Subject: Welding carriages for the waterways workshops

We buy equipment by tender for the public workshops that build and repair lock gates and barges. Most of their welding is long stiffeners: an upright steel web on a flat plate, with a fillet along each side. Welding one side after the other pulls the web over. We want a portable magnetic carriage that travels along the web without a track and welds both fillets in one pass. We expect to call off about 300 a year.

The lowest web is 144 mm high and 8 mm thick, on 6 mm plate; the tallest is 300 mm. Neighbouring stiffeners leave 600 mm clear on each side. Speed must be adjustable up to 1000 mm/min against 160 N of hose drag. Our torches have 16 mm necks and 18 mm hoses, and each hose hangs 2 kg on its torch. Each torch must aim into the root at 45 degrees, with fine adjustment of at least 40 mm up and down and 75 mm across.

One welder carries it, so 16 kg is the limit. Letting go of the steel must take one gloved hand and no more than 100 N. It must not drop off when power fails. We work inside steel compartments, so the supply is 24 V DC, with ten hours from one charge where there is no socket. It should switch the arcs itself and stop before it runs off the work; welders can finish the ends by hand.

Expect spatter, arc heat and grinding dust. Welding current must not find a way through the machine. Our fitters do the repairs, so rolling bearings must be catalogue sizes. We are looking for a sound mid-priced machine, neither the cheapest nor a showpiece.

The designer's answer:

**What the web and the hoses ask**

The web is the only straight reference, and at its lowest it offers 144 mm of height. The carriage weighs about 13 kg, or 128 N. Each hose adds 20 N downward at its torch, and together they drag with up to 160 N along the seam. The drag matters most, because it acts well out from the web and tries to turn the carriage off it.

**Clinging to the web**

A carriage standing on the base plate would have only tyre friction to keep it against the web. I put the magnets toward the web instead. Four tyres run on the web, and two 40 mm brass rollers on the plate carry the weight and set the height.

Electromagnets would let go with a flat battery, so the magnets are permanent: two neodymium blocks of 60 x 35 x 25 mm on a 16 mm steel backing plate. Across the 8 mm gap I estimate 650 N, still to be measured. The 1 mm belly plate between magnets and web is 304 stainless, which shields the drive from heat and lets the field through.

The tread middles stand 76 and 137 mm above the plate, so the upper treads end level with the lowest web. The magnets' middle lies 31.5 mm below the upper treads, which resists 650 x 0.0315 = 20.5 N m of tipping toward the web. The overarm at its worst setting asks an estimated 18 N m.

**Four driven tyres and a motor beside them**

With all four tyres driven, 160 N needs a friction coefficient of 160 / 650 = 0.25. Whether dusty tyres give that is to be tested. Driving only the front axle, which carries about 305 N, would need 0.52.

A 99 mm motor on the end of an axle would make the 150 mm body about 250 mm high. It stands beside the axle instead, with a 6 mm pitch chain at 48 mm centres; a second chain joins the axles over 132 mm. The motor's 3300 rpm through 516:1 gives 6.4 rpm, and 50 mm tyres turn that into 1000 mm/min. The gearhead's 4.5 N m on a 25 mm radius is 180 N, of which about 160 N remains after the chains.

The chain pulls 4.5 / 0.0135 = 330 N on the motor shaft. A small bearing in a bridge above the sprocket takes about 240 N of that off the gearhead. Each axle runs in two 6001 bearings.

**Where the hose drag enters**

The magnets resist yaw with 650 N x 62 mm = 40 N m. If the near hose pulled directly on its torch, about 265 mm from the web, 40 / 0.265 = 152 N would lift an axle off, less than the rated drag. Both hoses are therefore clamped under the control box, no further than 149 mm out, and run on slack to the torches. It then takes 40 / 0.149 = 270 N, more than the drive's 245 N peak, provided that the magnets do give 650 N. The drag also pitches the carriage, and by estimate unloads a roller at 175 N, below that peak and only 9% above the rated 160 N. The rollers must stand further apart, or the motor's peak be limited to less than 175 N.

**Letting go of the steel**

Pulling 650 N straight off is no job for one hand. The magnets sit on a plate that a crank swings back through 39 degrees, worked by a 95 mm lever. Engaged, the crank stands on a dead centre, so the magnets stop 1 mm behind the belly plate without striking it. Released, it rests 9 degrees past the other dead centre. Disc springs brake the crank, and a one-way damper slows the lever if it slips from the hand on the way in.

**Reaching over the web**

A second carriage on the far side would need its own drive, magnets and synchronising. One arm over the top needs none of these. Its underside is 349 mm above the plate, or 334 mm with the guide rollers right up, so the tallest web passes beneath. The column rises 50 mm and the arm slides out 120 mm. It hinges up 91 degrees so that the carriage can be set on the work, and a notched stay holds it at 88, because clamp friction alone should not hold a raised torch over someone's hands.

**Aiming two torches**

Each torch hangs on a pair of crossed slides with 8 mm rods and M12 screws. The 1.75 mm lead cannot be driven back by the load, so the slides need no locks. A stainless strip pressed by cone-point screws takes up play and wear. Torch clamps are phenolic laminate, and the near holder also sits on a phenolic sleeve, so welding current stays out of the slides.

**Running out of web**

An inductive sensor at each end looks at the web from 4 mm. Each lies in a milled arm that is open toward the web and covers it from behind, which keeps spatter off it. A broken lead reads as the end of the work. The torches stand 224 mm apart along the seam, so one sensor ends the near arc while the carriage runs on 105 mm with the far arc alone.

The 24 V, 6 Ah pack sits on the control box, under two thumb screws. Lead loops behind the panel let it be drawn off. Sensor and motor leads enter the box through grommets wide enough for their plugs.

**Making 300 a year**

That number does not repay casting tools for the aluminium frame, column, arms and slides. Their pieces are milled from 6061 and anodised, which also gives true bearing seats. Mild-steel sheet pieces are laser-cut and zinc plated, the control box and panel are laser-cut and folded, and shafts and screws are turned. Tyres are vulcanised on their hubs. Motor, bearings, chains, magnets, damper, knobs and electrical fittings are bought.

**Assembly and service**

Axles, release gear and motor go onto the bottom plate from above. The top and end plates close the frame, and then the chains are threaded. The magnets go in from the web side and are screwed from behind, followed by belly plate, cover and control box. Column, slides, guide rollers, release lever and overarm come last. Dowelled pieces slip off by hand once their screws are out. The motor mount slides 3 mm to tension its chain, and a swinging guide tensions the other.

**Check against the brief**

- Both fillets in one pass, each torch at 45 degrees: met on paper, with the near torch turned from 33 degrees and the far one from 52. The far arc burns opposite the magnets, so arc blow is to be tested; if it shows, that torch must move along the seam.
- Webs of 144 to 300 mm: met, with 34 mm over the tallest at the worst guide setting.
- 600 mm clear each side: met without the hoses; the far knob reaches 490 mm beyond the web with everything wound out. The far hose's bend, not yet modelled, must fit too.
- 1000 mm/min: missed on paper, and to be tested; squeezed tyres may give 985.
- 160 N pull: missed on paper, and to be tested; the calculation gives just 160 N at rated torque, before the tyres' rolling resistance, and 245 N at peak. The gear motor must turn at 6.4 x 1000 / 985 = 6.5 rpm and give more than 4.5 N m, by the rolling resistance still to be measured; its peak must be limited below the pull that lifts an axle, 270 N by the estimated magnet force and to be worked out again from the measured one, and below the 175 N that unloads a roller unless the rollers stand further apart. Only 2 mm are free below the present 99 mm motor, so the new one may be no longer than 101 mm.
- 16 mm necks, 18 mm hoses: met; the clamps take 16 to 20 mm, and the anchor's grooves are 18 mm. Holding 2 kg on each torch with the arm right out: to be tested.
- Adjustment: met, 48 and 85 mm; some end positions need the torch or the arm moved clear of the work first.
- 16 kg: to be confirmed on the scales; the model comes to 13 kg, and leg, foot and stronger motor must fit into the 3 kg left.
- Release under 100 N: to be tested; estimated at 70 N on the lever. The pull left with the magnets back, their lower edge still 16 mm from the web, must be worked out as well. With one hand: missed in some settings, since it holds only with the rollers set out and no hose hanging on the near torch.
- Holding without power: the magnets need no current, so a power failure changes nothing; their force is to be tested.
- 24 V: met by pack, motor and sensors. Ten hours: to be tested; 144 Wh allows 14.4 W, and the motor takes 24 x 0.38 = 9 W at rated pull; the stronger one will take more, and if it and the controller pass 14.4 W the pack must grow.
- Switching the arcs and stopping by itself: to be tested with the controller's software; the sensors are placed to stop the leading roller's axle 26 mm from the edge.
- Spatter, heat, dust and insulation: to be tested.
- Catalogue bearings: met, 6001 and 688.
- 300 a year: the processes suit it, but the hours per machine are still to be worked out. Price: not costed, and to be settled before release.

The weak spots are mine. The stagger leaves long ends for hand welding: about 390 mm at the start and 13 mm at the finish on the near side, 165 and 130 mm on the far side. Tipping margin is thin with the arm right out, and rests on an unmeasured magnet force. The sliding arm needs a leg with a roller on the far plate, adjustable in height and no further forward than the front guide roller, so that the lowered overarm cannot tip the carriage even with the magnets back. Whether the raised one can, with a hose on the far torch, is still to be checked. There is no third foot, so with the rollers set in, or a hose hanging on the near torch, the other hand must hold the carry handle during release. A foot, adjustable over the guide rollers' 15 mm of height, must go under the control box, far enough out to steady the carriage with the arm raised and that hose on; its place is to be worked out. Leg, foot and stronger motor are still missing from the model below, which I will not release without all three.

design.py (build123d, millimetres) builds the pieces and their assembly, and ends with product, the parts list, where each made piece names the folder of its shop programs. Its other words: bodies: what moves as one, the first standing still; joins: how the copies of a body hold; joints: a tree, each at 0 in the pose drawn; stops: copies that meet at the end of a range; loops: pins that close a linkage; couples: gears, screws, belts and cables; cables: drawn only; order: each copy with the way it comes from, and how far; show: about six seconds of the product at work; yearly: how many are made in a year; spec: the ratings, loads, sizes and flows of such a product; drives: what moves each axis; tools: tool points with their payload. Part 1 of 4:

FILE: design.py
"""Two-torch fillet welding carriage that clings to the web of a T-joint.

x runs across the web from its running face, y along the seam from the body's front face, z up.
"""
from collections import namedtuple
from math import acos, copysign, cos, degrees, pi, radians, sin, tan

from build123d import *


X, Y, Z = Vector(1, 0, 0), Vector(0, 1, 0), Vector(0, 0, 1)

# Metric screws; those that no hand sets go in with medium thread locker
PITCH = {3: 0.5, 4: 0.7, 5: 0.8, 6: 1, 8: 1.25, 10: 1.5, 12: 1.75}
TAP_DRILL = {3: 2.5, 4: 3.3, 5: 4.2, 6: 5, 8: 6.8, 12: 10.2}
CLEARANCE = {3: 3.4, 4: 4.5, 5: 5.5, 6: 6.6, 8: 9}
COUNTERBORE = {3: (6, 3.4), 4: (8, 4.4), 5: (9.5, 5.5), 6: (11, 6.5)}
CAP_HEAD = {3: (5.5, 2.5), 4: (7, 3), 5: (8.5, 4), 6: (10, 5)}  # diameter, key
BUTTON_HEAD = {3: (5.7, 1.65, 2), 4: (7.6, 2.2, 2.5), 5: (9.5, 2.75, 3), 6: (10.5, 3.3, 4)}  # diameter, height, key
WASHER, WIDE_WASHER = {5: (5.3, 10, 1), 6: (6.4, 12, 1.6), 8: (8.4, 16, 1.6)}, (5.3, 12, 1.2)
WAVE_T, WAVE_GAP = 0.5, 0.8  # DIN 137: its strip, and the gap that it presses in
SUNK_HEAD = 2.24  # ISO 10642, times the diameter
DRILL_POINT, LEAD_IN, EDGE, SEAM, CENTRE_HOLE = 118, 0.3, 0.6, 1, 2.5
RUN = 0.04  # running clearance, off the shaft
DOWEL_D, DOWEL_L, DOWEL_SEAT, DOWEL_DEPTH = 4, 12, 8, 4.5  # ISO 2338 m6, pressed into its seat
DOWEL_SLIP, DOWEL_SLOT = DOWEL_D + 0.07, 1  # the next piece slips over each pair with one round hole and one slot
REAM_STOCK, REAM_OVER = 0.2, 0.8

# Workpiece
FLANGE_T, WEB_T, WEB_TOP, WEB_CORNER = 6, 8, 150, 15
WORK_FRONT, WORK_REAR, WORK_RIGHT, WORK_LEFT = -245, 560, 328, (-172, -360)

# Body; its frame stands BODY_Z above the floor
BODY_Z, BODY_H = 60, 150
BODY_L = 204
GROUND_CLEARANCE, BELLY_T, BELLY_LIP = 6, 1, 17
DECK_X, END_X, COVER_X = GROUND_CLEARANCE + BELLY_T, 8, 98
DECK_T, END_T, COVER_T = 12, 8, 6
TOP_Z = BODY_H - DECK_T
END_SCREWS = [(x, z) for z in (DECK_T / 2, BODY_H - DECK_T / 2) for x in (26, 81)]
END_DOWELS = [(x, z) for z in (DECK_T / 2, BODY_H - DECK_T / 2) for x in (36, 60)]
BELLY_SCREW = (12.5, 118)
BELLY_EDGE = 0.2  # brushed off the cut rim
COVER_SCREWS = [(y, z) for z in (DECK_T / 2, BODY_H - DECK_T / 2) for y in (17, BODY_L - 17)]
HANDLE_X, HANDLE_Y, HANDLE_PITCH, HANDLE_W, HANDLE_H = 72, 77, 120, 22, 36
HANDLE_SCREWS = [(HANDLE_X, HANDLE_Y + s * HANDLE_PITCH / 2) for s in (-1, 1)]

# Travel drive
WHEEL_D, WHEEL_W, HUB_D, BOSS_D, BOSS_H = 50, 16, 40, 16, 2
TYRE_SQUEEZE = 0.5  # under the magnets' pull
AXLE_D, AXLE_X, AXLE_END = 12, WHEEL_D / 2 - TYRE_SQUEEZE, 4.5
AXLE_FIT, HUB_FIT = 12.01, 12.03  # k6 for the bearings; the wheels slip over it
Bearing = namedtuple("Bearing", "bore d width inner_d")
AXLE_BEARING, BRIDGE_BEARING = Bearing(AXLE_D, 28, 8, 17.1), Bearing(8, 16, 5, 10.6)  # 6001-2RS and 688-2RS
BEARING_D, BEARING_W, BEARING_RELIEF, RELIEF_DEPTH, BEARING_PLAY = AXLE_BEARING.d, AXLE_BEARING.width, 22, 0.8, 0.2
CHAIN_PITCH, CHAIN_ROLLER, CHAIN_H, CHAIN_W = 6, 4, 5, 7.4  # ISO 04
TEETH, TOOTH_W, SPROCKET_L, SPROCKET_HUB, SPROCKET_SET = 14, 2.6, 12, 20, 6
PITCH_R = CHAIN_PITCH / 2 / sin(pi / TEETH)
WHEELBASE, MOTOR_CENTRES = 22 * CHAIN_PITCH, 8 * CHAIN_PITCH
AXLE_Y = [(BODY_L + s * WHEELBASE) / 2 for s in (-1, 1)]
COLLAR_Z = (DECK_T + BOSS_H + WHEEL_W, 75)  # the upper tyres run well above the magnets' middle, and bear the overarm's moment
SPACER_Z, SPACER_L, RING_L = COLLAR_Z[1] + WHEEL_W + BOSS_H, 11, 10
AXLE_SLEEVE_L = SPROCKET_L + RING_L
SPROCKET_Z = [SPACER_Z + SPACER_L + k * SPROCKET_L for k in (0, 1)]
CHAIN_Z = [z + SPROCKET_L - TOOTH_W / 2 for z in SPROCKET_Z]
KEY_L, KEYS = 10, {12: (4, 2.5, 7.8), 8: (3, 1.8, 5.4)}  # DIN 6885, by shaft: width, seat, reach of the hub's keyway
KEY_W, KEY_SEAT, KEYWAY_TO = KEYS[AXLE_D]
KEY_Z = [COLLAR_Z[0] - WHEEL_W / 2, COLLAR_Z[1] + WHEEL_W / 2, *[z + SPROCKET_L / 2 for z in SPROCKET_Z]]
MOTOR_X, MOTOR_Y, MOTOR_D, MOTOR_L = AXLE_X + MOTOR_CENTRES, AXLE_Y[0], 36, 99
MOTOR_PILOT, MOTOR_SHAFT, MOTOR_SHAFT_L, MOTOR_PCD = 22, BRIDGE_BEARING.bore, 24, 28
MOTOR_SCREWS = [(MOTOR_PCD / 2 * cos(radians(a)), MOTOR_PCD / 2 * sin(radians(a))) for a in (45, 135, 225, 315)]
MOUNT_Z, MOUNT_T, MOUNT_W, MOUNT_WALL, MOUNT_GROOVE, MOUNT_LIP = 113, 6, 38, (18, 26), 1.5, 3
MOUNT_PITCH, MOUNT_TRAVEL = 21, 3
MOUNT_SCREWS = [MOTOR_X + (MOUNT_TRAVEL + s * MOUNT_PITCH) / 2 for s in (-1, 1)]
BRIDGE_Z, BRIDGE_T, BRIDGE_SIZE, BRIDGE_PITCH = 18.5, 6, (28, 54), 14
BRIDGE_FIT = BRIDGE_BEARING.d - 0.01  # N7
BRIDGE_SCREWS = [(s * BRIDGE_PITCH / 2, s * sum(MOUNT_WALL) / 2) for s in (-1, 1)]
BRIDGE_DOWELS = [(-x, y) for x, y in BRIDGE_SCREWS]
CHEEK_Y, CHEEK_T, CHEEK_X, CHEEK_TOE, CHEEK_TOP = 64, 10, (18, 96), 26, (56, MOUNT_Z + MOUNT_GROOVE)
CHEEK_MID = CHEEK_Y + CHEEK_T / 2
CHEEK_SCREWS, CHEEK_DOWELS = (24, 86), (36, 76)
TENSION_Y, TENSION_L, TENSION_T = 86, 16, 6
CHAIN_GUIDE_D, CHAIN_GUIDE_LIP = 18, (24, 2)
CHAIN_GUIDE_L = TOP_Z - TENSION_T - CHAIN_Z[0] + CHAIN_W / 2 + CHAIN_GUIDE_LIP[1]
TENSION_ANGLE = degrees(acos((PITCH_R - (CHAIN_H + CHAIN_GUIDE_D) / 2) / TENSION_L))  # with a new chain

# Magnets and their release
FLIP_X, FLIP_Y, FLIP_Z, FLIP_W = 62, 106, 22, 60
MAGNET_T, MAGNET_H, MAGNET_GAP, MAGNET_CLEAR = 25, 35, 3, 1
BACKING_T, BACKING_RIB, BACKING_LIP = 16, 1.5, 2.5
MAGNET_FACE, MAGNET_LOW = DECK_X + MAGNET_CLEAR - FLIP_X, -7  # from the flip shaft
MAGNET_Z = [MAGNET_LOW + k * (MAGNET_H + MAGNET_GAP) for k in (0, 1)]
FLIP_FACE, FLIP_BACK, FLIP_LOW, FLIP_TOP, FLIP_HEEL = MAGNET_FACE + MAGNET_T + BACKING_T, 12, -9.5, 41, 14
BACKING_SCREWS, BACKING_DOWELS = [(y, z) for y in (-14, 14) for z in (16, 33)], [(y, 9) for y in (-22, 22)]
SHAFT_D, JOURNAL_D, JOURNAL_BUSH, BUSH_L, CROSS_PIN, FLIP_PIN_L = 12, 10, 14, 8, 4, 22
DIE_W, DIE_T, DIE_Z, DIE_FLOOR, DIE_PLAY = 14, 8, 35, 14, 0.5
CRANK_R, CRANK_W, CRANK_T, CRANK_COLLAR, CRANK_PIN, CRANK_PIN_L, STOP_ARM = 12.5, 18, 10, 16, 8, 18, 10
CRANK_X, CRANK_Y, CRANK_Z = FLIP_X + CRANK_R, FLIP_Y + FLIP_W / 2 + DIE_PLAY, FLIP_Z + DIE_Z
THRUST_BORE, THRUST_D, THRUST_T = 10.2, 20, 1.5
DISCS, DISC_T, DISC_FREE, DISC_FITTED = 3, 0.8, 1.35, 1.07  # DIN 2093 B 20, in series: 550 N at half their stroke
DAMPER_D, DAMPER_H, DAMPER_FLANGE, DAMPER_FLANGE_T, DAMPER_PITCH = 43, 10, 46, 1.6, 56
DAMPER_ROTOR, DAMPER_BORE, DAMPER_FLAT, DAMPER_PLAY = 18, 12, 5.1, 0.5
DAMPER_SCREWS = [(CRANK_X, CRANK_Z + s * DAMPER_PITCH / 2) for s in (-1, 1)]
REAR_CHEEK_X, REAR_CHEEK_Y, REAR_CHEEK_TOP = (51, 97), CRANK_Y + CRANK_T + THRUST_T, 72
REAR_CHEEK_MID = REAR_CHEEK_Y + CHEEK_T / 2
REAR_CHEEK_SCREW, REAR_CHEEK_DOWELS = 83, (74, 92)
RELEASE_Y, RELEASE_T, RELEASE_L, RELEASE_HUB, RELEASE_TIP = BODY_L + 21, 8, 95, 24, 16
RELEASE_ANGLE, RELEASE_RANGE = -40, 150  # engaged; released, it is 9 degrees past dead centre
CATCH_X, CATCH_Z, CATCH_T, CATCH_SUNK, CATCH_SCREWS = (CRANK_X, COVER_X), (17, 45), 20, 6.5, [(80.5, 39), (92, 39)]
BUFFER_D, BUFFER_L, BUFFER_ARM, BUFFER_PIN, BUFFER_PIN_L = 16, 10, 28, 8, 35

# Guide arms
GUIDE_X, GUIDE_Z, GUIDE_TRAVEL = 41, 75, 15
BRACKET_W, BRACKET_H, BRACKET_T, BRACKET_PITCH, BRACKET_SUNK = 40, 39, 20, 26, 6.5
BRACKET_SCREWS = [(s * BRACKET_PITCH / 2, t * BRACKET_PITCH / 2) for s in (-1, 1) for t in (-1, 1)]
BAR_W, BAR_T, BAR_L, BAR_GROOVE = 17, 14, 131, 1.5
BAR_SCREWS = (-4, 4)
FOOT_X, FOOT_W, FOOT_T, FOOT_SHIFT, FOOT_SLOT = (-18, 48), 26, 4, 6.5, 5.2
LEG_X, LEG_W, LEG_FLANGE, LEG_FLANGE_END, LEG_AHEAD = (-17, -7), 13, 6, 7, 12.5
LEG_SCREWS, LEG_TRAVEL = (sum(LEG_X) / 2, 1), 40  # the clamp screw, and the guide screw whose tip keeps the leg square in the slot
LEGS_OUT = (0, LEG_TRAVEL)
ROLLER_D, ROLLER_W, ROLLER_PIN, ROLLER_SHOULDER = 40, 9.7, 8, 10
ROLLER_Z = FLANGE_T + ROLLER_D / 2 - BODY_Z
GUIDE_WING_L = 10  # 2.5 mm more than it takes to reach the bar

# End sensors; each lies in an arm that reaches along the web, 94 mm above the plate, and is set along that arm
SENSOR_Z, SENSOR_GAP, SENSOR_T, SENSOR_W, SENSOR_Y = 40, 4, 8, 20, (-22, 10)  # along the arm from the middle of its face
SENSOR_SCREWS = [(-16, z) for z in (-5.5, 5.5)]
Reach = namedtuple("Reach", "least set most")  # of the sensor's face, from the root of its arm
FRONT_REACH, REAR_REACH = Reach(120, 150, 160), Reach(35, 45, 55)  # 13 mm ahead of the near arc, and 26 mm ahead of the rear roller
SENSOR_ARM_H, SENSOR_WALL, SENSOR_CORNER, SENSOR_EAR_T, SENSOR_EAR_L, SENSOR_EAR_SCREWS = 25, 2, 3, 8, 36, (19, 31)  # the ear hangs from the arm's middle
SENSOR_BACK = SENSOR_GAP + SENSOR_T + SENSOR_WALL
SENSOR_ARM_SCREWS = [(BELLY_SCREW[0], SENSOR_Z - z) for z in SENSOR_EAR_SCREWS]
BELLY_HOLES = [*SENSOR_ARM_SCREWS, BELLY_SCREW]
LEAD_D, LEAD_X, LEAD_WAY, LEAD_NOTCH = 3, 10, 6, 3
RUN_ON = 105  # after the front sensor has left the web

# Hose anchor, under the control box
HOSE_D, HOSE_BITE = 18, 1
ANCHOR_X, ANCHOR_Y, ANCHOR_W, ANCHOR_T, ANCHOR_SCREWS, ANCHOR_HOSES = (52, 161), 130, 20, 14, (60, 88), (117, 149)
ANCHOR_MID, ANCHOR_WING_L = sum(ANCHOR_HOSES) / 2, 25

# Control box, battery and board
BOX_X, BOX_D, BOX_Y, BOX_Z, BOX_T, BOX_LIP = COVER_X + COVER_T, 78, (12, 200), (22, 138), 1.5, 16
PANEL_X = BOX_X + BOX_D + BOX_T
BOX_SCREWS = [(y, z) for y in (24, 190) for z in (46, 114)]
PANEL_SCREWS = [(y, z) for y in (24, 188) for z in (BOX_Z[0] + 10, BOX_Z[1] - 10)]
GROMMET_Y, GROMMET_Z, GROMMET_HOLE, GROMMET_BORE = (52, 166), 44, 25, 20  # the motor's plug passes
GASKET_T, GASKET_X = 2, (0.5, BOX_D - 0.5)  # squeezed by a quarter
BATTERY_X, BATTERY_Y, BATTERY_SIZE, BATTERY_LUG = 139, 116, (68, 128, 38), 3
BATTERY_SCREWS = [(BATTERY_X + 20, BATTERY_Y + s * (BATTERY_SIZE[1] / 2 + 10)) for s in (-1, 1)]
THUMB_L, CHARGE_AT = 8, (40, 20)
PLUG_AT, PLUG_HOLE, PLUG_H = (136, 32), 12, 15
CLINCH_HOLE, STANDOFF_HOLE, STANDOFF_L = 5.4, 4.2, 10
BOARD_Y, BOARD_Z, BOARD_SIZE, BOARD_T = 106, 90, (130, 62), 1.6
BOARD_HOLES = [(s * (BOARD_SIZE[0] / 2 - 5), t * (BOARD_SIZE[1] / 2 - 5)) for s in (-1, 1) for t in (-1, 1)]
Series = namedtuple("Series", "name amps pitch ends across height plug_ends plug_across mated")  # ends: added to the length of the row of pins
XH = Series("XH", 3, 2.5, 4.9, (-3.4, 2.35), 7, 3.2, (-2.4, 1.7), 10)  # JST XH
PH = Series("PH", 2, 2, 3.9, (-2.8, 1.7), 6, 3.8, (-2.8, 1.7), 8)  # JST PH
VH = Series("VH", 10, 3.96, 3.9, (-4.8, 3.7), 11, 3.9, (-4.8, 5.7), 16.5)  # JST VH
VH_HOLE = 1.7
Header = namedtuple("Header", "piece series ways at")
HEADERS = {  # each lead has a series or a pin count of its own; only the two end sensors, with one pin-out, share theirs
    "battery": Header("Battery connector", VH, 2, (-48, 25)), "stop": Header("Stop connector", PH, 2, (-48, -25)), "power": Header("Connector 2-way", XH, 2, (-36, -25)),
    "front sensor": Header("Connector 3-way", XH, 3, (32, -25)), "rear sensor": Header("Connector 3-way", XH, 3, (46, -25)), "display": Header("Connector 4-way", XH, 4, (-30, 25)),
    "motor": Header("Connector 6-way", XH, 6, (2, -25)), "trigger": Header("Connector 7-way", XH, 7, (42, 25)), "panel": Header("Connector 10-way", XH, 10, (0, 25))}
DISPLAY_AT, DISPLAY_CUT, LAMP_AT, LAMP_HOLE, DIAL_AT, DIAL_HOLE = (62, 104), (45, 26), (104, 104), 8, (134, 104), 7
ROCKER_AT, ROCKER_CUT, SOCKET_AT, SOCKET_HOLE = (174, 104), (19.2, 12.9), (172, 58), 16
TOGGLES, TOGGLE_HOLE = [(y, 76) for y in (71, 97, 123)], 6  # direction, near arc, far arc
START_AT, STOP_AT, BUTTON_HOLE = (72, 52), (122, 52), 12

# Column; its frame stands at the top of the body, in the post's sliding face
COLUMN_X, COLUMN_W, COLUMN_TRAVEL = 86, 30, 50
POST_T, POST_H, POST_DROP, POST_FLANGE, POST_FOOT, POST_TOE = 25, 149, 113, 9, 8, 3
POST_SCREWS = [(6, z) for z in (-45, -75, -105)]
TONGUE_W, TONGUE_H = 12, 3
RISER_T, RISER_Z, RISER_LEVER_Z, RISER_WING_Z, EYE_Z = 10, (1, 150), 78, 15, 143
POST_SLOT, RISER_NUT_X, NUT_TRACK = (RISER_LEVER_Z + 0.2, RISER_LEVER_Z + COLUMN_TRAVEL - 0.2), 12, 10.3
CORNER_W, CORNER_H, CORNER_SCREWS = 19, 23, (6, 16.5)
HEAD_H, HINGE_X, HEAD_NOTCH = 18, -78, 37
HINGE_Z = RISER_Z[1] + HEAD_H / 2
HEAD_SCREWS = [(x, y) for x in (-RISER_T - CORNER_W / 2, -RISER_T / 2) for y in (-9, 9)]

# Overarm; its frame stands in the hinge
ARM_END, ARM_DEPTH, ARM_TAPER, ARM_STEP, ARM_TAIL, ARM_BOSS = -193, 14, (-130, -20), -32, 27, 8.8
REACH_X, REACH_T, REACH_BOLT, REACH_TRAVEL, REACH_Y, REACH_RECESS = (-195, -33), 11, -169, 120, 3, 4.5
LINK_X, LINK_Z, LINK_T = (-256, -151), (-14, 12), 9
LINK_ARM_SCREWS = [(-189 + 15 * k, REACH_T / 2) for k in range(3)]
ARM_RANGE = 91
HINGE_D, HINGE_FIT, HINGE_HEAD, HINGE_SUNK, HINGE_SHORT = 10, 10.03, 13.5, (14, 2.5), 0.5
HINGE_THREAD, HINGE_STUD, HINGE_BUSH, HINGE_BUSH_L, LEVER_BORE_L = 8, 13, 12, 12, 14
STAY_X, STAY_Z, STAY_T, STAY_SLOT, STAY_WALL, STAY_NOTCH, STAY_TAIL, STAY_HOLDS = (-24, 45), -2.5, 4, 5.4, 4, 4.5, 16, 88

# Slides; a slide's frame has the screw along z and the housing's back on y = 0
SLIDE_T, SLIDE_BACK, SLIDE_ROOM, SLIDE_GAP, SLIDE_AXIS = 28, 7, 40.6, 4, -17.5
BLOCK_T, PLATE_T, SLIDE_ROUND = 12, 5, 2
Slide = namedtuple("Slide", "width length gib_side gib_screw")
LIFT, CROSS = Slide(76, 87, 1, 16), Slide(56, 124, -1, 8)
GIB_T, GIB_W, GIB_ROOM, GIB_PITCH, GIB_HOLE, GIB_TIP = 1.5, 20, 0.2, 20, 2.4, 0.4
ROD_D, ROD_X, ROD_SEATS = 8, 13.5, (3, 6)
SCREW_D, SCREW_TAIL, SCREW_JOURNAL, SCREW_BUSH, KNOB_SEAT, SCREW_FLAT = 12, 6, 8, 12, 14, 3.3
SCREW_BUSH_L = 8  # the floor of its seat takes the screw's thrust
SCREW_FLOAT = 0.06  # between the screw's shoulder and its knob
KNOB_Z, KNOB_SET, KNOB_FLAT_L = BLOCK_T + SCREW_FLOAT / 2, 7, 11
SADDLE_W, SADDLE_STEP, NUT_D, NUT_L = 39, 1, 16, 20
Offset = namedtuple("Offset", "shift rise back")  # the cross half's shift, the lift half's rise, and the room added between them
SADDLE_OFFSETS = [Offset(-8, 0, 0), Offset(0, 22, 12)]  # near and far; the far one leaves 11 mm round the reach's wing nut
SADDLE_AXIS, SADDLE_T = SLIDE_T + SLIDE_AXIS + SLIDE_GAP / 2, 2 * (SLIDE_T - SLIDE_BACK - 0.3) + SLIDE_GAP
LIFT_SIDE_SCREWS = [(-17, z) for z in (20, 67)]
LIFT_BACK_SCREWS = [(x, z) for x in (-17, 17) for z in (38.5, 51.5)]
HOLDER_PITCH, HOLDER_PILOT = 26, 10
HOSE_MIDDLE, HOSE_PAD, HOSE_H, HOSE_SIZE = 12, 3, 10, (22, 34)
HOSE_SCREWS = [(-SLIDE_T / 2, HOSE_MIDDLE + z) for z in (-7, 7)]
NEAR_LIFT_Z, NEAR_LIFT_AT, NEAR_CROSS_AT = 97, 33, 62
FAR_LIFT_X, FAR_LIFT_Z, FAR_LIFT_AT, FAR_CROSS_AT = -233, -46, 44, 66

# Torch holders
STUB_FLANGE, STUB_FLANGE_T, STUB_D, STUB_L, SLEEVE_D, SLEEVE_GROOVE = 42, 7, 16, 25.5, 22, (20, 6.4)
COLLAR_R, COLLAR_T, COLLAR_EAR, COLLAR_LOW, COLLAR_SEAT, COLLAR_ARM = 20, 25, (32, 11), -30, -21, (-60, -7)
COLLAR_EDGE, SLEEVE_NOTCH = 0.5, 3
COLLAR_STEP, COLLAR_PLAY, COLLAR_PINCH, COLLAR_SET_SCREWS, SLIT = 9, 0.3, 21, (66, 102), 1.5
NEAR_SLOPE, NEAR_OFFSET, NEAR_PLATE_Z, NEAR_PLATE_SCREWS = 33, -39, 7, (-11, 11)
DROP_D, DROP_L, DROP_OFFSET, DROP_STANDOFF, DROP_FLAT, DROP_FLAT_L = 22, 235, 18, 15, 6, 38
DROP_SCREWS, DROP_PIN_Z, FAR_PIVOT_Z = (8, 25), 229, -7
ROD_CLAMP_X, ROD_CLAMP_T, ROD_CLAMP_H, ROD_CLAMP_PINCH = (-10, 45), 30, 36, 37
ANGLE_T, ANGLE_R, ANGLE_SLOT_X, ANGLE_EAR, ANGLE_SLOT_Y = 3, 27, -56, 42, (-19, 34)
ARC_R, ARC_ENDS, LOCK_ANGLE, FAR_SLOPE = 19, (-95, 100), 120, 20
LOCK_AT = (ARC_R * cos(radians(LOCK_ANGLE)), ARC_R * sin(radians(LOCK_ANGLE)))
NECK_D, NECK_Y, NECK_Z = 16, 6, 20
CLAMP_W, CLAMP_Y, CLAMP_H, CLAMP_EAR, LID_Z = 38, (-21, 29), 18, (11, -8), (NECK_Z + NECK_D / 2, 38)
LID_PIN_AT, SWING_PIN_AT, CLAMP_PIN_L = (-14.5, 33), (22.5, 13), 36
PIVOT_D, PIVOT_SHOULDER, PIVOT_THREAD = 5, ANGLE_T + WAVE_GAP + WIDE_WASHER[2], (4, 8)
SWING_D, SWING_L, SWING_EYE, SWING_THREAD, SWING_SLOT, SWING_FLOOR = 8, 60, 4.5, 36, 9, 7
SWING_TAIL, SWING_ROOM = 1.5, 1.5  # the chamfer of the bolt's tail, and the room that it swings into
VEE = 90  # for necks of 16 to 20 mm
VEE_ROOT = NECK_Z - NECK_D / 2 / sin(radians(VEE / 2))

# Torches: each leg is its length, the turn after it and that bend's radius
NEAR_NECK, NEAR_GRIP = [(163, 37, 60), (115, 0, 0)], 127
FAR_NECK, FAR_GRIP = [(142, 32, 30), (56, 12, 60), (66, 0, 0)], 30
NOZZLE_L, TIP_RING, NECK_BOSS, TAIL_RING = 68, 80, 90, 31


# ---------------------------------------------------------------- features

Bore = namedtuple("Bore", "kind at normal d depth through head head_depth")
Slot = namedtuple("Slot", "ends normal width depth through")
HOLE_TABLE, SLOT_TABLE = [], []  # the holes and short slots of the pieces, as they are built


def facing(point, normal):
    return Plane(origin=Vector(point), z_dir=normal).location


def polar(radius, angle):
    return radius * cos(radians(angle)), radius * sin(radians(angle))


def heading(angle):
    """The direction that rises from +x toward +z by this angle."""
    return Vector(cos(radians(angle)), 0, sin(radians(angle)))


def revolved(profile):
    """The solid that a closed list of (radius, z) sweeps about z."""
    return Solid.revolve(Face(Wire.make_polygon([(r, 0, z) for r, z in profile])), 360, Axis.Z)


def block(x, y, z, mode=Mode.ADD):
    """A box between two values on each axis."""
    with Locations((sum(x) / 2, sum(y) / 2, sum(z) / 2)):
        Box(abs(x[1] - x[0]), abs(y[1] - y[0]), abs(z[1] - z[0]), mode=mode)


def rod(d, start, normal, length, mode=Mode.ADD):
    with Locations(facing(start, normal)):
        Cylinder(d / 2, length, align=(Align.CENTER, Align.CENTER, Align.MIN), mode=mode)


def both(size):
    return -size / 2, size / 2


def break_edges(part, normal, size=EDGE):
    """Chamfers the outline of the outermost face toward normal."""
    face = part.faces().sort_by(Axis((0, 0, 0), normal))[-1]
    chamfer(face.outer_wire().edges(), size)


def sink(kind, points, normal, d, depth, through, profile, head=0, head_depth=0):
    """Cuts a hole of (radius, depth) steps at each point, and enters it in the hole table."""
    with Locations(*[facing(p, normal) for p in points]):
        add(revolved([(0, 0), *[(r, -z) for r, z in profile], *([(0, -profile[-1][1])] if profile[-1][0] else [])]), mode=Mode.SUBTRACT)
    HOLE_TABLE.extend(Bore(kind, Vector(p), normal, d, depth, through, head, head_depth) for p in points)


def drilled(points, normal, d, depth):
    sink("drill", points, normal, d, depth, True, [(d / 2, 0), (d / 2, depth)])


def tapped(points, normal, d, depth, through=False):
    core, floor = TAP_DRILL[d] / 2, depth + 2 * PITCH[d]
    end = [] if through else [(core, depth), (core, floor), (0, floor + core / tan(radians(DRILL_POINT / 2)))]
    sink("tap", points, normal, d, depth, through, [(d / 2, 0), (d / 2, depth), *end])


def counterbored(points, normal, size, depth, deep=None):
    head, deep, d = COUNTERBORE[size][0], deep or COUNTERBORE[size][1], CLEARANCE[size]
    sink("counterbore", points, normal, d, depth, True, [(head / 2, 0), (head / 2, deep), (d / 2, deep), (d / 2, depth)], head, deep)


def countersunk(points, normal, size, depth):
    head, d = SUNK_HEAD * size, CLEARANCE[size]
    sink("countersink", points, normal, d, depth, True, [(head / 2, 0), (d / 2, (head - d) / 2), (d / 2, depth)], head)


def reamed(points, normal, d, depth):
    sink("ream", points, normal, d, depth, True, [(d / 2 + LEAD_IN, 0), (d / 2, LEAD_IN), (d / 2, depth)], d + 2 * LEAD_IN)


def dowelled(points, normal, depth, d=DOWEL_D):
    """A blind reamed hole for a dowel; its drill goes a little further."""
    r, core, floor = d / 2, round(d - REAM_STOCK, 1) / 2, depth + REAM_OVER
    end = [(core, depth), (core, floor), (0, floor + core / tan(radians(DRILL_POINT / 2)))]
    sink("ream", points, normal, d, depth, False, [(r + LEAD_IN, 0), (r, LEAD_IN), (r, depth), *end], d + 2 * LEAD_IN)


def slotted(start, end, normal, width, depth, through=False):
    """Cuts a slot between two centres, and enters it in the slot table."""
    with BuildSketch(Plane(origin=(start + end) / 2, x_dir=end - start, z_dir=normal)) as outline:
        SlotCenterToCenter((end - start).length, width)
    extrude(outline.sketch, depth, dir=-normal, mode=Mode.SUBTRACT)
    SLOT_TABLE.append(Slot((start, end), normal, width, depth, through))


def slipped(pair, normal, depth, through=False):
    """Slips over two dowels: a reamed hole locates, and a slot that points at it takes up the error in pitch."""
    hole, slot = map(Vector, pair)
    play = (slot - hole).normalized() * DOWEL_SLOT / 2
    if through:
        reamed([hole], normal, DOWEL_SLIP, depth)
    else:
        dowelled([hole], normal, depth, DOWEL_SLIP)
    slotted(slot - play, slot + play, normal, DOWEL_SLIP, depth, through)


def seat(points, normal, d, depth, through=False):
    """A bored H7 seat with a flat floor."""
    sink("seat", points, normal, d, depth, through, [(d / 2 + LEAD_IN, 0), (d / 2, LEAD_IN), (d / 2, depth)], d + 2 * LEAD_IN)


def stepped(steps, lead_in=0.5):
    """A shaft's outline from (diameter, start, end) steps, chamfered at both ends."""
    line = [point for d, start, end in steps for point in ((d / 2, start), (d / 2, end))]
    (r0, z0), (r1, z1) = line[0], line[-1]
    return [(r0 - lead_in, z0), (r0, z0 + lead_in), *line[1:-1], (r1, z1 - lead_in), (r1 - lead_in, z1)]


def turned(outside, inside=None):
    """A turned solid from its outer line and its bore, both rising in z."""
    inside = inside or [(0, outside[0][1]), (0, outside[-1][1])]
    add(revolved([*outside, *inside[::-1]]))


def bore_line(d, start, end, lead_in=LEAD_IN):
    return [(d / 2 + lead_in, start), (d / 2, start + lead_in), (d / 2, end - lead_in), (d / 2 + lead_in, end)]


def key_socket(key, top, depth):
    with BuildSketch(Plane.XY.offset(top)) as socket:
        RegularPolygon(key / 2, 6, major_radius=False)
    extrude(socket.sketch, -depth, mode=Mode.SUBTRACT)


def hexagon(flats, start, height):
    with BuildSketch(Plane.XY.offset(start)) as outline:
        RegularPolygon(flats / 2, 6, major_radius=False)
    extrude(outline.sketch, height)


# ---------------------------------------------------------------- body

def deck(inner, normal):
    """What the top and bottom plates share: the bearing seats and the holes for the end plates and the cover."""
    middle = inner - normal.Z * DECK_T / 2
    depth = BEARING_W + (BEARING_PLAY if normal.Z < 0 else 0)
    seat([(AXLE_X, y, inner) for y in AXLE_Y], normal, BEARING_D, depth)
    for y in AXLE_Y:
        rod(BEARING_RELIEF, (AXLE_X, y, inner), -normal, depth + RELIEF_DEPTH, Mode.SUBTRACT)
    for y, outward in ((END_T, -Y), (BODY_L - END_T, Y)):
        tapped([(x, y, middle) for x, _ in END_SCREWS[:2]], outward, 4, 9.5)
        dowelled([(x, y, middle) for x, _ in END_DOWELS[:2]], outward, DOWEL_SEAT)
    tapped([(COVER_X, y, middle) for y, _ in COVER_SCREWS[:2]], X, 4, 7.5)


def make_bottom_plate():
    with BuildPart() as part:
        block((DECK_X, COVER_X), (END_T, BODY_L - END_T), (0, DECK_T))
        break_edges(part, -Z)
        deck(DECK_T, Z)
        counterbored([(x, CHEEK_MID, 0) for x in CHEEK_SCREWS], -Z, 4, DECK_T)
        counterbored([(REAR_CHEEK_SCREW, REAR_CHEEK_MID, 0)], -Z, 5, DECK_T)
        for places, y in ((CHEEK_DOWELS, CHEEK_MID), (REAR_CHEEK_DOWELS, REAR_CHEEK_MID)):
            slipped([(x, y, DECK_T) for x in places], Z, DOWEL_DEPTH)
        tapped([(x, ANCHOR_Y, 0) for x in ANCHOR_SCREWS], -Z, 5, DECK_T, through=True)
    return part.part


def make_top_plate():
    with BuildPart() as part:
        block((DECK_X, COVER_X), (END_T, BODY_L - END_T), (0, DECK_T))
        break_edges(part, Z)
        deck(0, -Z)
        counterbored([(x, y, 0) for x, y in HANDLE_SCREWS], -Z, 6, DECK_T)
        drilled([(AXLE_X, TENSION_Y, DECK_T)], Z, CLEARANCE[6], DECK_T)
    return part.part


def end_plate(part, outward):
    """What both end plates share; the outer face lies on y = 0."""
    inner = -outward.Y * END_T
    block((END_X, COVER_X), (0, inner), (0, BODY_H))
    slotted(Vector(END_X - LEAD_WAY, 0, SENSOR_Z), Vector(END_X + LEAD_NOTCH, 0, SENSOR_Z), outward, LEAD_WAY, END_T, through=True)  # for the sensor's lead
    break_edges(part, outward)
    counterbored([(x, 0, z) for x, z in END_SCREWS], outward, 4, END_T)
    tapped([(GUIDE_X + x, 0, GUIDE_Z + z) for x, z in BRACKET_SCREWS], outward, 4, END_T, through=True)
    tapped([(x, 0, z) for x, z in BELLY_HOLES], outward, 3, END_T, through=True)
    for pair in (END_DOWELS[:2], END_DOWELS[2:]):
        slipped([(x, inner, z) for x, z in pair], -outward, DOWEL_DEPTH)


def make_front_plate():
    with BuildPart() as part:
        end_plate(part, -Y)
        tapped([(COLUMN_X + x, 0, BODY_H + z) for x, z in POST_SCREWS], -Y, 5, END_T, through=True)
    return part.part


def make_rear_plate():
    with BuildPart() as part:
        end_plate(part, Y)
        seat([(CRANK_X, -END_T, CRANK_Z)], -Y, JOURNAL_BUSH, END_T, through=True)
        reamed([BUFFER_AT], Y, BUFFER_PIN, END_T)
        tapped([(x, 0, z) for x, z in CATCH_SCREWS + DAMPER_SCREWS], Y, 4, END_T, through=True)
    return part.part


def make_cover():
    with BuildPart() as part:
        block((0, COVER_T), (0, BODY_L), (0, BODY_H))
        break_edges(part, X)
        for y in GROMMET_Y:
            rod(GROMMET_HOLE + 8, (0, y, GROMMET_Z), X, COVER_T, Mode.SUBTRACT)
        countersunk([(COVER_T, y, z) for y, z in COVER_SCREWS], X, 4, COVER_T)
        tapped([(COVER_T, y, z) for y, z in BOX_SCREWS], X, 4, COVER_T, through=True)
    return part.part


def channel(plane, width, depth, t, length):
    """A folded U with an inside radius of one thickness: its back lies along x on y = 0 and its legs rise to depth."""
    with BuildSketch(plane) as section:
        with Locations((0, depth)):
            RectangleRounded(width, 2 * depth, 2 * t)
            RectangleRounded(width - 2 * t, 2 * (depth - t), t, mode=Mode.SUBTRACT)
            Rectangle(2 * width, 2 * depth, align=(Align.CENTER, Align.MIN), mode=Mode.SUBTRACT)
    extrude(section.sketch, length)


BELLY_WINDOWS = [(y, z, 38, WHEEL_W + 3) for y in AXLE_Y for z in KEY_Z[:2]]  # for the wheels: y, z, length, height


def make_belly_plate():
    """The stainless heat shield between the web and the drive."""
    with BuildPart() as part:
        channel(Plane((0, BODY_L / 2, 0), x_dir=-Y, z_dir=Z), BODY_L + 2 * BELLY_T, BELLY_LIP - GROUND_CLEARANCE, BELLY_T, BODY_H)
        rim = part.faces().filter_by(Axis.Z) + part.faces().group_by(Axis.X)[-1]
        chamfer([edge for edge in rim.edges() if edge.length > 1.1 * BELLY_T], BELLY_EDGE)
        with BuildSketch(Plane.YZ):
            for y, z, length, height in BELLY_WINDOWS:
                with Locations((y, z)):
                    RectangleRounded(length, height, 1)
        extrude(amount=BELLY_T, mode=Mode.SUBTRACT)
        for y, outward in ((-BELLY_T, -Y), (BODY_L + BELLY_T, Y)):
            drilled([(x - GROUND_CLEARANCE, y, z) for x, z in BELLY_HOLES], outward, CLEARANCE[3], BELLY_T)
            block((0, BELLY_LIP), (y, y - outward.Y * LEAD_NOTCH), [SENSOR_Z + z for z in both(LEAD_WAY)], Mode.SUBTRACT)
    return part.part


def make_carry_handle():
    length = HANDLE_PITCH + 24
    with BuildPart() as part:
        with BuildSketch(Plane.YZ):
            RectangleRounded(length, 2 * HANDLE_H, 10)
            RectangleRounded(HANDLE_PITCH - 16, 2 * (HANDLE_H - 8), 7, mode=Mode.SUBTRACT)
            Rectangle(2 * length, 2 * HANDLE_H, align=(Align.CENTER, Align.MAX), mode=Mode.SUBTRACT)
        extrude(amount=HANDLE_W / 2, both=True)
        fillet([e for e in part.edges() if abs(e.center().X) > HANDLE_W / 2 - 0.1 and e.center().Z > 0.1], 2.5)
        for y in both(HANDLE_PITCH):
            rod(6, (0, y, 0), Z, 14, Mode.SUBTRACT)
    return part.part


# ---------------------------------------------------------------- travel drive

AXLE_LINE = stepped([(AXLE_FIT, AXLE_END, COLLAR_Z[0]), (BOSS_D, *COLLAR_Z), (AXLE_FIT, COLLAR_Z[1], BODY_H - AXLE_END)])
HUB_LINE = [(HUB_D / 2, 0), (HUB_D / 2, WHEEL_W), (BOSS_D / 2 + 0.5, WHEEL_W), (BOSS_D / 2 + 0.5, WHEEL_W + BOSS_H)]
HUB_BORE = bore_line(HUB_FIT, 0, WHEEL_W + BOSS_H, 0.5)


def make_axle():
    with BuildPart() as part:
        turned(AXLE_LINE, [(CENTRE_HOLE / 2, AXLE_END), (0, AXLE_END + CENTRE_HOLE / 2), (0, BODY_H - AXLE_END - CENTRE_HOLE / 2), (CENTRE_HOLE / 2, BODY_H - AXLE_END)])
        with BuildSketch(Plane.YZ.offset(AXLE_D / 2 - KEY_SEAT)):
            with Locations(*[(0, z) for z in KEY_Z]):
                SlotOverall(KEY_L, KEY_W, rotation=90)
        extrude(amount=KEY_W, mode=Mode.SUBTRACT)
    return part.part


def key_body(shaft, z=0, mode=Mode.ADD):
    """A parallel key as it lies in its shaft, on the +x side."""
    width, depth, _ = KEYS[shaft]
    with BuildSketch(Plane.YZ.offset(shaft / 2 - depth)) as outline:
        with Locations((0, z)):
            SlotOverall(KEY_L, width, rotation=90)
    extrude(outline.sketch, width, mode=mode)


def make_key(shaft):
    with BuildPart() as part:
        key_body(shaft)
    return part.part


def make_wheel_hub():
    with BuildPart() as part:
        turned(HUB_LINE, HUB_BORE)
        block((0, KEYWAY_TO), both(KEY_W), (0, WHEEL_W + BOSS_H), Mode.SUBTRACT)
    return part.part


def make_tyre():
    with BuildPart() as part:
        turned(stepped([(WHEEL_D, 0, WHEEL_W)], 1), [(HUB_D / 2, 0), (HUB_D / 2, WHEEL_W)])
    return part.part


def spacer_lines(length):
    return stepped([(BOSS_D, 0, length)], LEAD_IN), bore_line(AXLE_D + 0.2, 0, length)


def make_axle_spacer():
    with BuildPart() as part:
        turned(*spacer_lines(SPACER_L))
    return part.part


def make_axle_sleeve():
    with BuildPart() as part:
        turned(*spacer_lines(AXLE_SLEEVE_L))
    return part.part


def make_axle_ring():
    with BuildPart() as part:
        turned(*spacer_lines(RING_L))
    return part.part


def make_ring(bore, outside, length):
    with BuildPart() as part:
        Cylinder(outside / 2, length, align=(Align.CENTER, Align.CENTER, Align.MIN))
        rod(bore, (0, 0, 0), Z, length, Mode.SUBTRACT)
    return part.part


def make_bearing_ring(size, outer):
    section, width = (size.d - size.bore) / 2, size.width
    inner_r, (low, high) = size.inner_d / 2, [width / 2 + z for z in both(0.375 * section)]
    outer_r, groove_r = inner_r + 0.04 * section, inner_r - 0.1 * section
    with BuildPart() as part:
        if outer:
            turned([(size.d / 2, 0), (size.d / 2, width)],
                   [(outer_r, 0), (outer_r, low + 0.05), (groove_r + 0.05, low + 0.05), (groove_r + 0.05, high - 0.05), (outer_r, high - 0.05), (outer_r, width)])
        else:
            turned([(inner_r, 0), (inner_r, low), (groove_r, low), (groove_r, high), (inner_r, high), (inner_r, width)], [(size.bore / 2, 0), (size.bore / 2, width)])
    return part.part


def make_sprocket(bore):
    width, _, reach = KEYS[bore]
    with BuildPart() as part:
        with BuildSketch(Plane.XY.offset(SPROCKET_L - TOOTH_W)):
            Circle(PITCH_R + 1.2)
            with PolarLocations(PITCH_R, TEETH):
                Circle(CHAIN_ROLLER / 2 + 0.05, mode=Mode.SUBTRACT)
                Polygon((-0.8, -1.8), (1.8, -2.9), (1.8, 2.9), (-0.8, 1.8), align=None, mode=Mode.SUBTRACT)
        extrude(amount=TOOTH_W)
        rod(SPROCKET_HUB, (0, 0, 0), Z, SPROCKET_L)
        rod(bore, (0, 0, 0), Z, SPROCKET_L, Mode.SUBTRACT)
        block((0, reach), both(width), (0, SPROCKET_L), Mode.SUBTRACT)
        if bore == MOTOR_SHAFT:
            rod(4, (0, 0, SPROCKET_SET), -X, SPROCKET_HUB, Mode.SUBTRACT)
    return part.part


def make_chain(centres):
    inner, plate = TOOTH_W / 2 + 0.05, 1.4
    with BuildPart() as part:
        with BuildSketch(Plane.XY.offset(inner), Plane.XY.offset(-inner - plate)):
            with Locations((centres / 2, 0)):
                SlotCenterToCenter(centres, 2 * PITCH_R + CHAIN_H)
                SlotCenterToCenter(centres, 2 * PITCH_R - CHAIN_H, mode=Mode.SUBTRACT)
        extrude(amount=plate)
        with Locations(*[(k * CHAIN_PITCH, y) for k in range(2, round(centres / CHAIN_PITCH) - 1) for y in both(2 * PITCH_R)]):
            Cylinder(CHAIN_ROLLER / 2, CHAIN_W)
    return part.part


def make_gearmotor():
    """Gearhead, motor and encoder cap hang below the mounting face."""
    r = MOTOR_D / 2
    with BuildPart() as part:
        turned([(r - 2, -MOTOR_L), (r - 2, 10 - MOTOR_L), (r - 0.3, 10 - MOTOR_L), (r - 0.3, -45), (r, -45), (r, 0), (MOTOR_PILOT / 2 - 0.02, 0), (MOTOR_PILOT / 2 - 0.02, 2)])
        rod(MOTOR_SHAFT + 0.1, (0, 0, -12), Z, 14, Mode.SUBTRACT)
        for x, y in MOTOR_SCREWS:
            rod(3, (x, y, 0), -Z, 8, Mode.SUBTRACT)
    return part.part


def make_gearmotor_shaft():
    with BuildPart() as part:
        turned(stepped([(MOTOR_SHAFT, -12, MOTOR_SHAFT_L)]))
        key_body(MOTOR_SHAFT, KEY_Z[3] - MOUNT_Z, Mode.SUBTRACT)
    return part.part


def make_motor_mount():
    """Its groove slides along the cheek to tension the motor chain, which runs between the two walls."""
    cheek = CHEEK_MID - MOTOR_Y
    with BuildPart() as part:
        block(both(MOUNT_W), (-MOUNT_WALL[1], cheek + CHEEK_T / 2 + MOUNT_LIP), (0, MOUNT_T))
        for side in (-1, 1):
            block(both(MOUNT_W), [side * y for y in MOUNT_WALL], (0, BRIDGE_Z))
        block(both(MOUNT_W), [cheek + y for y in both(CHEEK_T + 0.1)], (0, MOUNT_GROOVE), Mode.SUBTRACT)
        with BuildSketch():
            with Locations(*[(x, cheek) for x in both(MOUNT_PITCH)]):
                SlotCenterToCenter(MOUNT_TRAVEL, CLEARANCE[5])
        extrude(amount=MOUNT_T, mode=Mode.SUBTRACT)
        seat([(0, 0, 0)], -Z, MOTOR_PILOT, MOUNT_T, through=True)
        countersunk([(x, y, MOUNT_T) for x, y in MOTOR_SCREWS], Z, 3, MOUNT_T)
        tapped([(x, y, BRIDGE_Z) for x, y in BRIDGE_SCREWS], Z, 3, 7.5)
        dowelled([(x, y, BRIDGE_Z) for x, y in BRIDGE_DOWELS], Z, DOWEL_SEAT)
    return part.part


def make_bearing_bridge():
    """Carries the end of the motor's shaft; it takes 240 N of the chain's rated 330 N, and leaves the gearhead 90 N."""
    with BuildPart() as part:
        block(*map(both, BRIDGE_SIZE), (0, BRIDGE_T))
        seat([(0, 0, 0)], -Z, BRIDGE_FIT, BRIDGE_BEARING.width)
        drilled([(0, 0, 0)], -Z, BRIDGE_BEARING.d - 2, BRIDGE_T)
        slipped([(x, y, 0) for x, y in BRIDGE_DOWELS], -Z, BRIDGE_T, through=True)
        countersunk([(x, y, BRIDGE_T) for x, y in BRIDGE_SCREWS], Z, 3, BRIDGE_T)
    return part.part


def make_cheek():
    """The cross wall that carries the motor mount and the front end of the flip shaft."""
    with BuildPart() as part:
        with BuildSketch(Plane.XZ):
            Polygon((CHEEK_X[0], DECK_T), (CHEEK_X[1], DECK_T), (CHEEK_X[1], CHEEK_TOP[1]), CHEEK_TOP, (CHEEK_X[0], CHEEK_TOE), align=None)
        extrude(amount=-CHEEK_T)
        seat([(FLIP_X, CHEEK_T, FLIP_Z)], Y, JOURNAL_BUSH, CHEEK_T, through=True)
        tapped([(x, CHEEK_T / 2, DECK_T) for x in CHEEK_SCREWS], -Z, 4, 10)
        dowelled([(x, CHEEK_T / 2, DECK_T) for x in CHEEK_DOWELS], -Z, DOWEL_SEAT)
        tapped([(x, CHEEK_T / 2, CHEEK_TOP[1]) for x in MOUNT_SCREWS], Z, 5, 12.5)
    return part.part


def make_tension_arm():
    """Swings the chain guide against the axle chain's inner run, away from the belly plate; the screw in the top plate clamps it."""
    with BuildPart() as part:
        with BuildSketch():
            SlotCenterPoint((TENSION_L / 2, 0), (0, 0), CHAIN_GUIDE_D)
        extrude(amount=TENSION_T)
        tapped([(0, 0, TENSION_T)], Z, 6, TENSION_T, through=True)
        countersunk([(TENSION_L, 0, TENSION_T)], Z, 6, TENSION_T)
    return part.part

CHAIN_GUIDE_LINE = stepped([(CHAIN_GUIDE_LIP[0], 0, CHAIN_GUIDE_LIP[1]), (CHAIN_GUIDE_D, CHAIN_GUIDE_LIP[1], CHAIN_GUIDE_L)])


def make_chain_guide():
    """Its lip keeps the chain from sagging."""
    with BuildPart() as part:
        turned(CHAIN_GUIDE_LINE)
        tapped([(0, 0, CHAIN_GUIDE_L)], Z, 6, 16)
    return part.part


# ---------------------------------------------------------------- magnets

# The lever turns a crank, whose die block rocks the flip plate. The magnets' 650 N put up to 4 N m on the crank, and ask about 70 N at the grip.
# Disc springs brake the crank with 1 N m, so the lever stays released. Let go on its way in, it is lowered by a damper at under 20 rpm, 0.2 m/s at the grip.
# Engaged, the crank stands on a dead centre, so the magnets can go no nearer the belly plate; the grip stays 25 mm above the plate with the guides right up.
BUFFER_SIDE = (RELEASE_HUB + BUFFER_D) / 2 - BUFFER_ARM * (RELEASE_HUB - RELEASE_TIP) / 2 / RELEASE_L
BUFFER_AT = Vector(CRANK_X, 0, CRANK_Z) + heading(RELEASE_ANGLE) * BUFFER_ARM + heading(RELEASE_ANGLE - 90) * BUFFER_SIDE
STOP_PIN_AT = Vector(CRANK_X, 0, CRANK_Z) + heading(180 + RELEASE_RANGE) * STOP_ARM + heading(270 + RELEASE_RANGE) * (CRANK_W + CRANK_PIN) / 2


def make_flip_plate():
    """Carries the magnets; the die block runs in the slot of its rear end."""
    with BuildPart() as part:
        with BuildSketch(Plane.XZ) as outline:
            Polygon((FLIP_FACE, FLIP_LOW), (FLIP_BACK, FLIP_LOW), (FLIP_BACK, FLIP_TOP), (FLIP_FACE, FLIP_TOP), align=None)
            for z, radius in ((FLIP_LOW, FLIP_HEEL), (FLIP_TOP, 2)):
                fillet(outline.vertices().sort_by_distance((FLIP_BACK, z, 0))[0], radius)
        extrude(amount=FLIP_W / 2, both=True)
        with BuildSketch(Plane.XZ.offset(-FLIP_W / 2)):
            with Locations((0, FLIP_TOP)):
                RectangleRounded(DIE_W, 2 * (FLIP_TOP - DIE_FLOOR), 3)
        extrude(amount=DIE_T + DIE_PLAY, mode=Mode.SUBTRACT)
        reamed([(0, FLIP_W / 2, 0)], Y, SHAFT_D, FLIP_W)
        counterbored([(FLIP_BACK, y, z) for y, z in BACKING_SCREWS], X, 5, FLIP_BACK - FLIP_FACE)
        dowelled([(FLIP_FACE, y, z) for y, z in BACKING_DOWELS], -X, DOWEL_SEAT)
        drilled([(FLIP_FACE, 0, 0)], -X, CROSS_PIN, FLIP_BACK - FLIP_FACE)
    return part.part


def make_backing_plate():
    """Each magnet is slid into its groove from the side and glued; the ribs keep the two apart."""
    with BuildPart() as part:
        block((-BACKING_RIB, BACKING_T), both(FLIP_W), (MAGNET_Z[0] - BACKING_LIP, MAGNET_Z[1] + MAGNET_H + BACKING_LIP))
        for z in MAGNET_Z:
            block((-BACKING_RIB, 0), both(FLIP_W), (z - 0.1, z + MAGNET_H + 0.1), Mode.SUBTRACT)
        tapped([(BACKING_T, y, z) for y, z in BACKING_SCREWS], X, 5, 8)
        slipped([(BACKING_T, y, z) for y, z in BACKING_DOWELS], X, DOWEL_DEPTH)
    return part.part


def make_magnet():
    with BuildPart() as part:
        block((0, MAGNET_T), both(FLIP_W), (0, MAGNET_H))
        chamfer(part.edges().filter_by(Axis.Y), 0.5)
    return part.part


JOURNAL = JOURNAL_D - RUN
SHAFT_ENDS = [y - FLIP_Y for y in (CHEEK_Y + CHEEK_T - BUSH_L, CHEEK_Y + CHEEK_T + 0.1, REAR_CHEEK_Y - 0.1, REAR_CHEEK_Y + BUSH_L)]
SHAFT_LINE = stepped(list(zip((JOURNAL, SHAFT_D - RUN, JOURNAL), SHAFT_ENDS, SHAFT_ENDS[1:])))
DISC_Y, DAMPER_Y = REAR_CHEEK_Y + CHEEK_T + THRUST_T, BODY_L - END_T
CRANK_ENDS = [y - CRANK_Y for y in (CRANK_Y, DISC_Y + DISCS * DISC_FITTED, DAMPER_Y - DAMPER_H - DAMPER_PLAY, DAMPER_Y - DAMPER_PLAY, RELEASE_Y + RELEASE_T)]
CRANK_LINE = stepped(list(zip((JOURNAL, CRANK_COLLAR, DAMPER_BORE - RUN, JOURNAL), CRANK_ENDS, CRANK_ENDS[1:])))


def make_flip_shaft():
    with BuildPart() as part:
        turned(SHAFT_LINE)
        drilled([(SHAFT_D / 2, 0, 0)], X, CROSS_PIN, SHAFT_D)
    return part.part


def make_rear_cheek():
    """Carries the rear end of the flip shaft, the front end of the crank shaft and the crank's stop."""
    with BuildPart() as part:
        block(REAR_CHEEK_X, (0, CHEEK_T), (DECK_T, REAR_CHEEK_TOP))
        seat([(FLIP_X, 0, FLIP_Z)], -Y, JOURNAL_BUSH, CHEEK_T, through=True)
        seat([(CRANK_X, CHEEK_T, CRANK_Z)], Y, JOURNAL_BUSH, CHEEK_T, through=True)
        reamed([STOP_PIN_AT], -Y, CRANK_PIN, CHEEK_T)
        tapped([(REAR_CHEEK_SCREW, CHEEK_T / 2, DECK_T)], -Z, 5, 11.5)
        dowelled([(x, CHEEK_T / 2, DECK_T) for x in REAR_CHEEK_DOWELS], -Z, DOWEL_SEAT)
    return part.part


def make_crank_shaft():
    """Along z; its x points to the crank pin. The disc springs bear on its collar, and its flat turns the damper."""
    with BuildPart() as part:
        turned(CRANK_LINE)
        block((DAMPER_FLAT, DAMPER_BORE), both(DAMPER_BORE), CRANK_ENDS[2:4], Mode.SUBTRACT)
        for angle, z in ((90, CRANK_T / 2), (90 - RELEASE_ANGLE, CRANK_ENDS[-1] - RELEASE_T / 2)):
            across = Vector(*polar(1, angle), 0)
            drilled([across * JOURNAL_D / 2 + Z * z], across, CROSS_PIN, JOURNAL_D)
    return part.part


def make_crank_web():
    with BuildPart() as part:
        with BuildSketch():
            SlotCenterPoint((CRANK_R / 2, 0), (0, 0), CRANK_W)
        extrude(amount=CRANK_T)
        reamed([(0, 0, CRANK_T)], Z, JOURNAL_D, CRANK_T)
        reamed([(CRANK_R, 0, 0)], -Z, CRANK_PIN, CRANK_T)
        drilled([(0, CRANK_W / 2, CRANK_T / 2)], Y, CROSS_PIN, CRANK_W)
    return part.part


def make_disc_spring():
    """As fitted; it stands on its outer rim."""
    with BuildPart() as part:
        add(revolved([(THRUST_D / 2, 0), (THRUST_D / 2, DISC_T), (THRUST_BORE / 2, DISC_FITTED), (THRUST_BORE / 2, DISC_FITTED - DISC_T)]))
    return part.part


def make_damper_housing():
    """Its flange lies on z = 0. It brakes only while the magnets go in."""
    with BuildPart() as part:
        with BuildSketch():
            Circle(DAMPER_FLANGE / 2)
            with Locations(*[(x, 0) for x in both(DAMPER_PITCH)]):
                Circle(5)
            make_hull()
        extrude(amount=DAMPER_FLANGE_T)
        turned([(DAMPER_D / 2, 0), (DAMPER_D / 2, DAMPER_H - 1), (DAMPER_D / 2 - 1, DAMPER_H)])
        rod(DAMPER_ROTOR + 2 * RUN, (0, 0, 0), Z, DAMPER_H, Mode.SUBTRACT)
        for x in both(DAMPER_PITCH):
            rod(CLEARANCE[4], (x, 0, 0), Z, DAMPER_FLANGE_T, Mode.SUBTRACT)
    return part.part


def make_damper_rotor():
    with BuildPart() as part:
        with BuildSketch(Plane.XY.offset(DAMPER_PLAY)):
            Circle(DAMPER_BORE / 2)
            with Locations((DAMPER_FLAT + RUN / 2, 0)):
                Rectangle(DAMPER_BORE, DAMPER_BORE, align=(Align.MIN, Align.CENTER), mode=Mode.SUBTRACT)
        bore = extrude(amount=DAMPER_H - DAMPER_PLAY, mode=Mode.PRIVATE)
        rod(DAMPER_ROTOR, (0, 0, DAMPER_PLAY), Z, DAMPER_H - DAMPER_PLAY)
        add(bore, mode=Mode.SUBTRACT)
    return part.part


def make_die_block():
    with BuildPart() as part:
        with BuildSketch():
            RectangleRounded(DIE_W - 2 * RUN, DIE_W - 2 * RUN, 1)
        extrude(amount=DIE_T)
        reamed([(0, 0, DIE_T)], Z, CRANK_PIN + 0.1, DIE_T)
    return part.part


def make_release_lever():
    with BuildPart() as part:
        with BuildSketch():
            Circle(RELEASE_HUB / 2)
            with Locations((RELEASE_L, 0)):
                Circle(RELEASE_TIP / 2)
            make_hull()
        extrude(amount=RELEASE_T)
        reamed([(0, 0, RELEASE_T)], Z, JOURNAL_D, RELEASE_T)
        tapped([(RELEASE_L, 0, RELEASE_T)], Z, 6, RELEASE_T, through=True)
        drilled([(0, RELEASE_HUB / 2 + 0.1, RELEASE_T / 2)], Y, CROSS_PIN, RELEASE_HUB + 0.2)
    return part.part


def make_catch_block():
    """Holds the buffer that catches the lever as the magnets engage."""
    with BuildPart() as part:
        block(CATCH_X, (0, CATCH_T), CATCH_Z)
        break_edges(part, Y)
        reamed([BUFFER_AT + Y * CATCH_T], Y, BUFFER_PIN, CATCH_T)
        counterbored([(x, CATCH_T, z) for x, z in CATCH_SCREWS], Y, 4, CATCH_T, CATCH_SUNK)
    return part.part


def make_release_grip():
    with BuildPart() as part:
        turned([(3, -RELEASE_T), (3, 0), (6, 0), (6, 6), (10, 24), (10, 34), (7, 38)])
    return part.part


# ---------------------------------------------------------------- guide arms

def make_guide_bracket():
    with BuildPart() as part:
        block(both(BRACKET_W), (-BRACKET_T, 0), both(BRACKET_H))
        break_edges(part, -Y)
        block(both(BAR_W + 0.1), (-BAR_T - 0.1, 0), both(BRACKET_H), Mode.SUBTRACT)
        counterbored([(x, -BRACKET_T, z) for x, z in BRACKET_SCREWS], -Y, 4, BRACKET_T, BRACKET_SUNK)
        tapped([(0, -BRACKET_T, 0)], -Y, 5, BRACKET_T - BAR_T - 0.1, through=True)
    return part.part


def make_guide_bar():
    with BuildPart() as part:
        block(both(BAR_W), (-BAR_T, 0), (0, BAR_L))
        with BuildSketch(Plane.XZ.offset(BAR_T)):  # the wing screw's tip runs in this groove
            with Locations((0, GUIDE_Z - GUIDE_TRAVEL / 2)):
                SlotCenterToCenter(GUIDE_TRAVEL, 5.2, rotation=90)
        extrude(amount=-BAR_GROOVE, mode=Mode.SUBTRACT)
        tapped([(x, -BAR_T / 2, 0) for x in BAR_SCREWS], -Z, 4, 11.5)
    return part.part


def make_guide_foot():
    """Screwed under the bar; the leg slides along its slot, which runs clear of the bar. The rear one is turned over."""
    with BuildPart() as part:
        with BuildSketch():
            with Locations((sum(FOOT_X) / 2, -FOOT_SHIFT)):
                RectangleRounded(FOOT_X[1] - FOOT_X[0], FOOT_W, 2)
            with Locations(*[(x, 0) for x in BAR_SCREWS]):
                Circle(CLEARANCE[4] / 2, mode=Mode.SUBTRACT)
            SlotCenterPoint(((sum(LEG_SCREWS) + LEG_TRAVEL) / 2, -LEG_AHEAD), (LEG_SCREWS[0], -LEG_AHEAD), FOOT_SLOT, mode=Mode.SUBTRACT)
        extrude(amount=FOOT_T / 2, both=True)
    return part.part
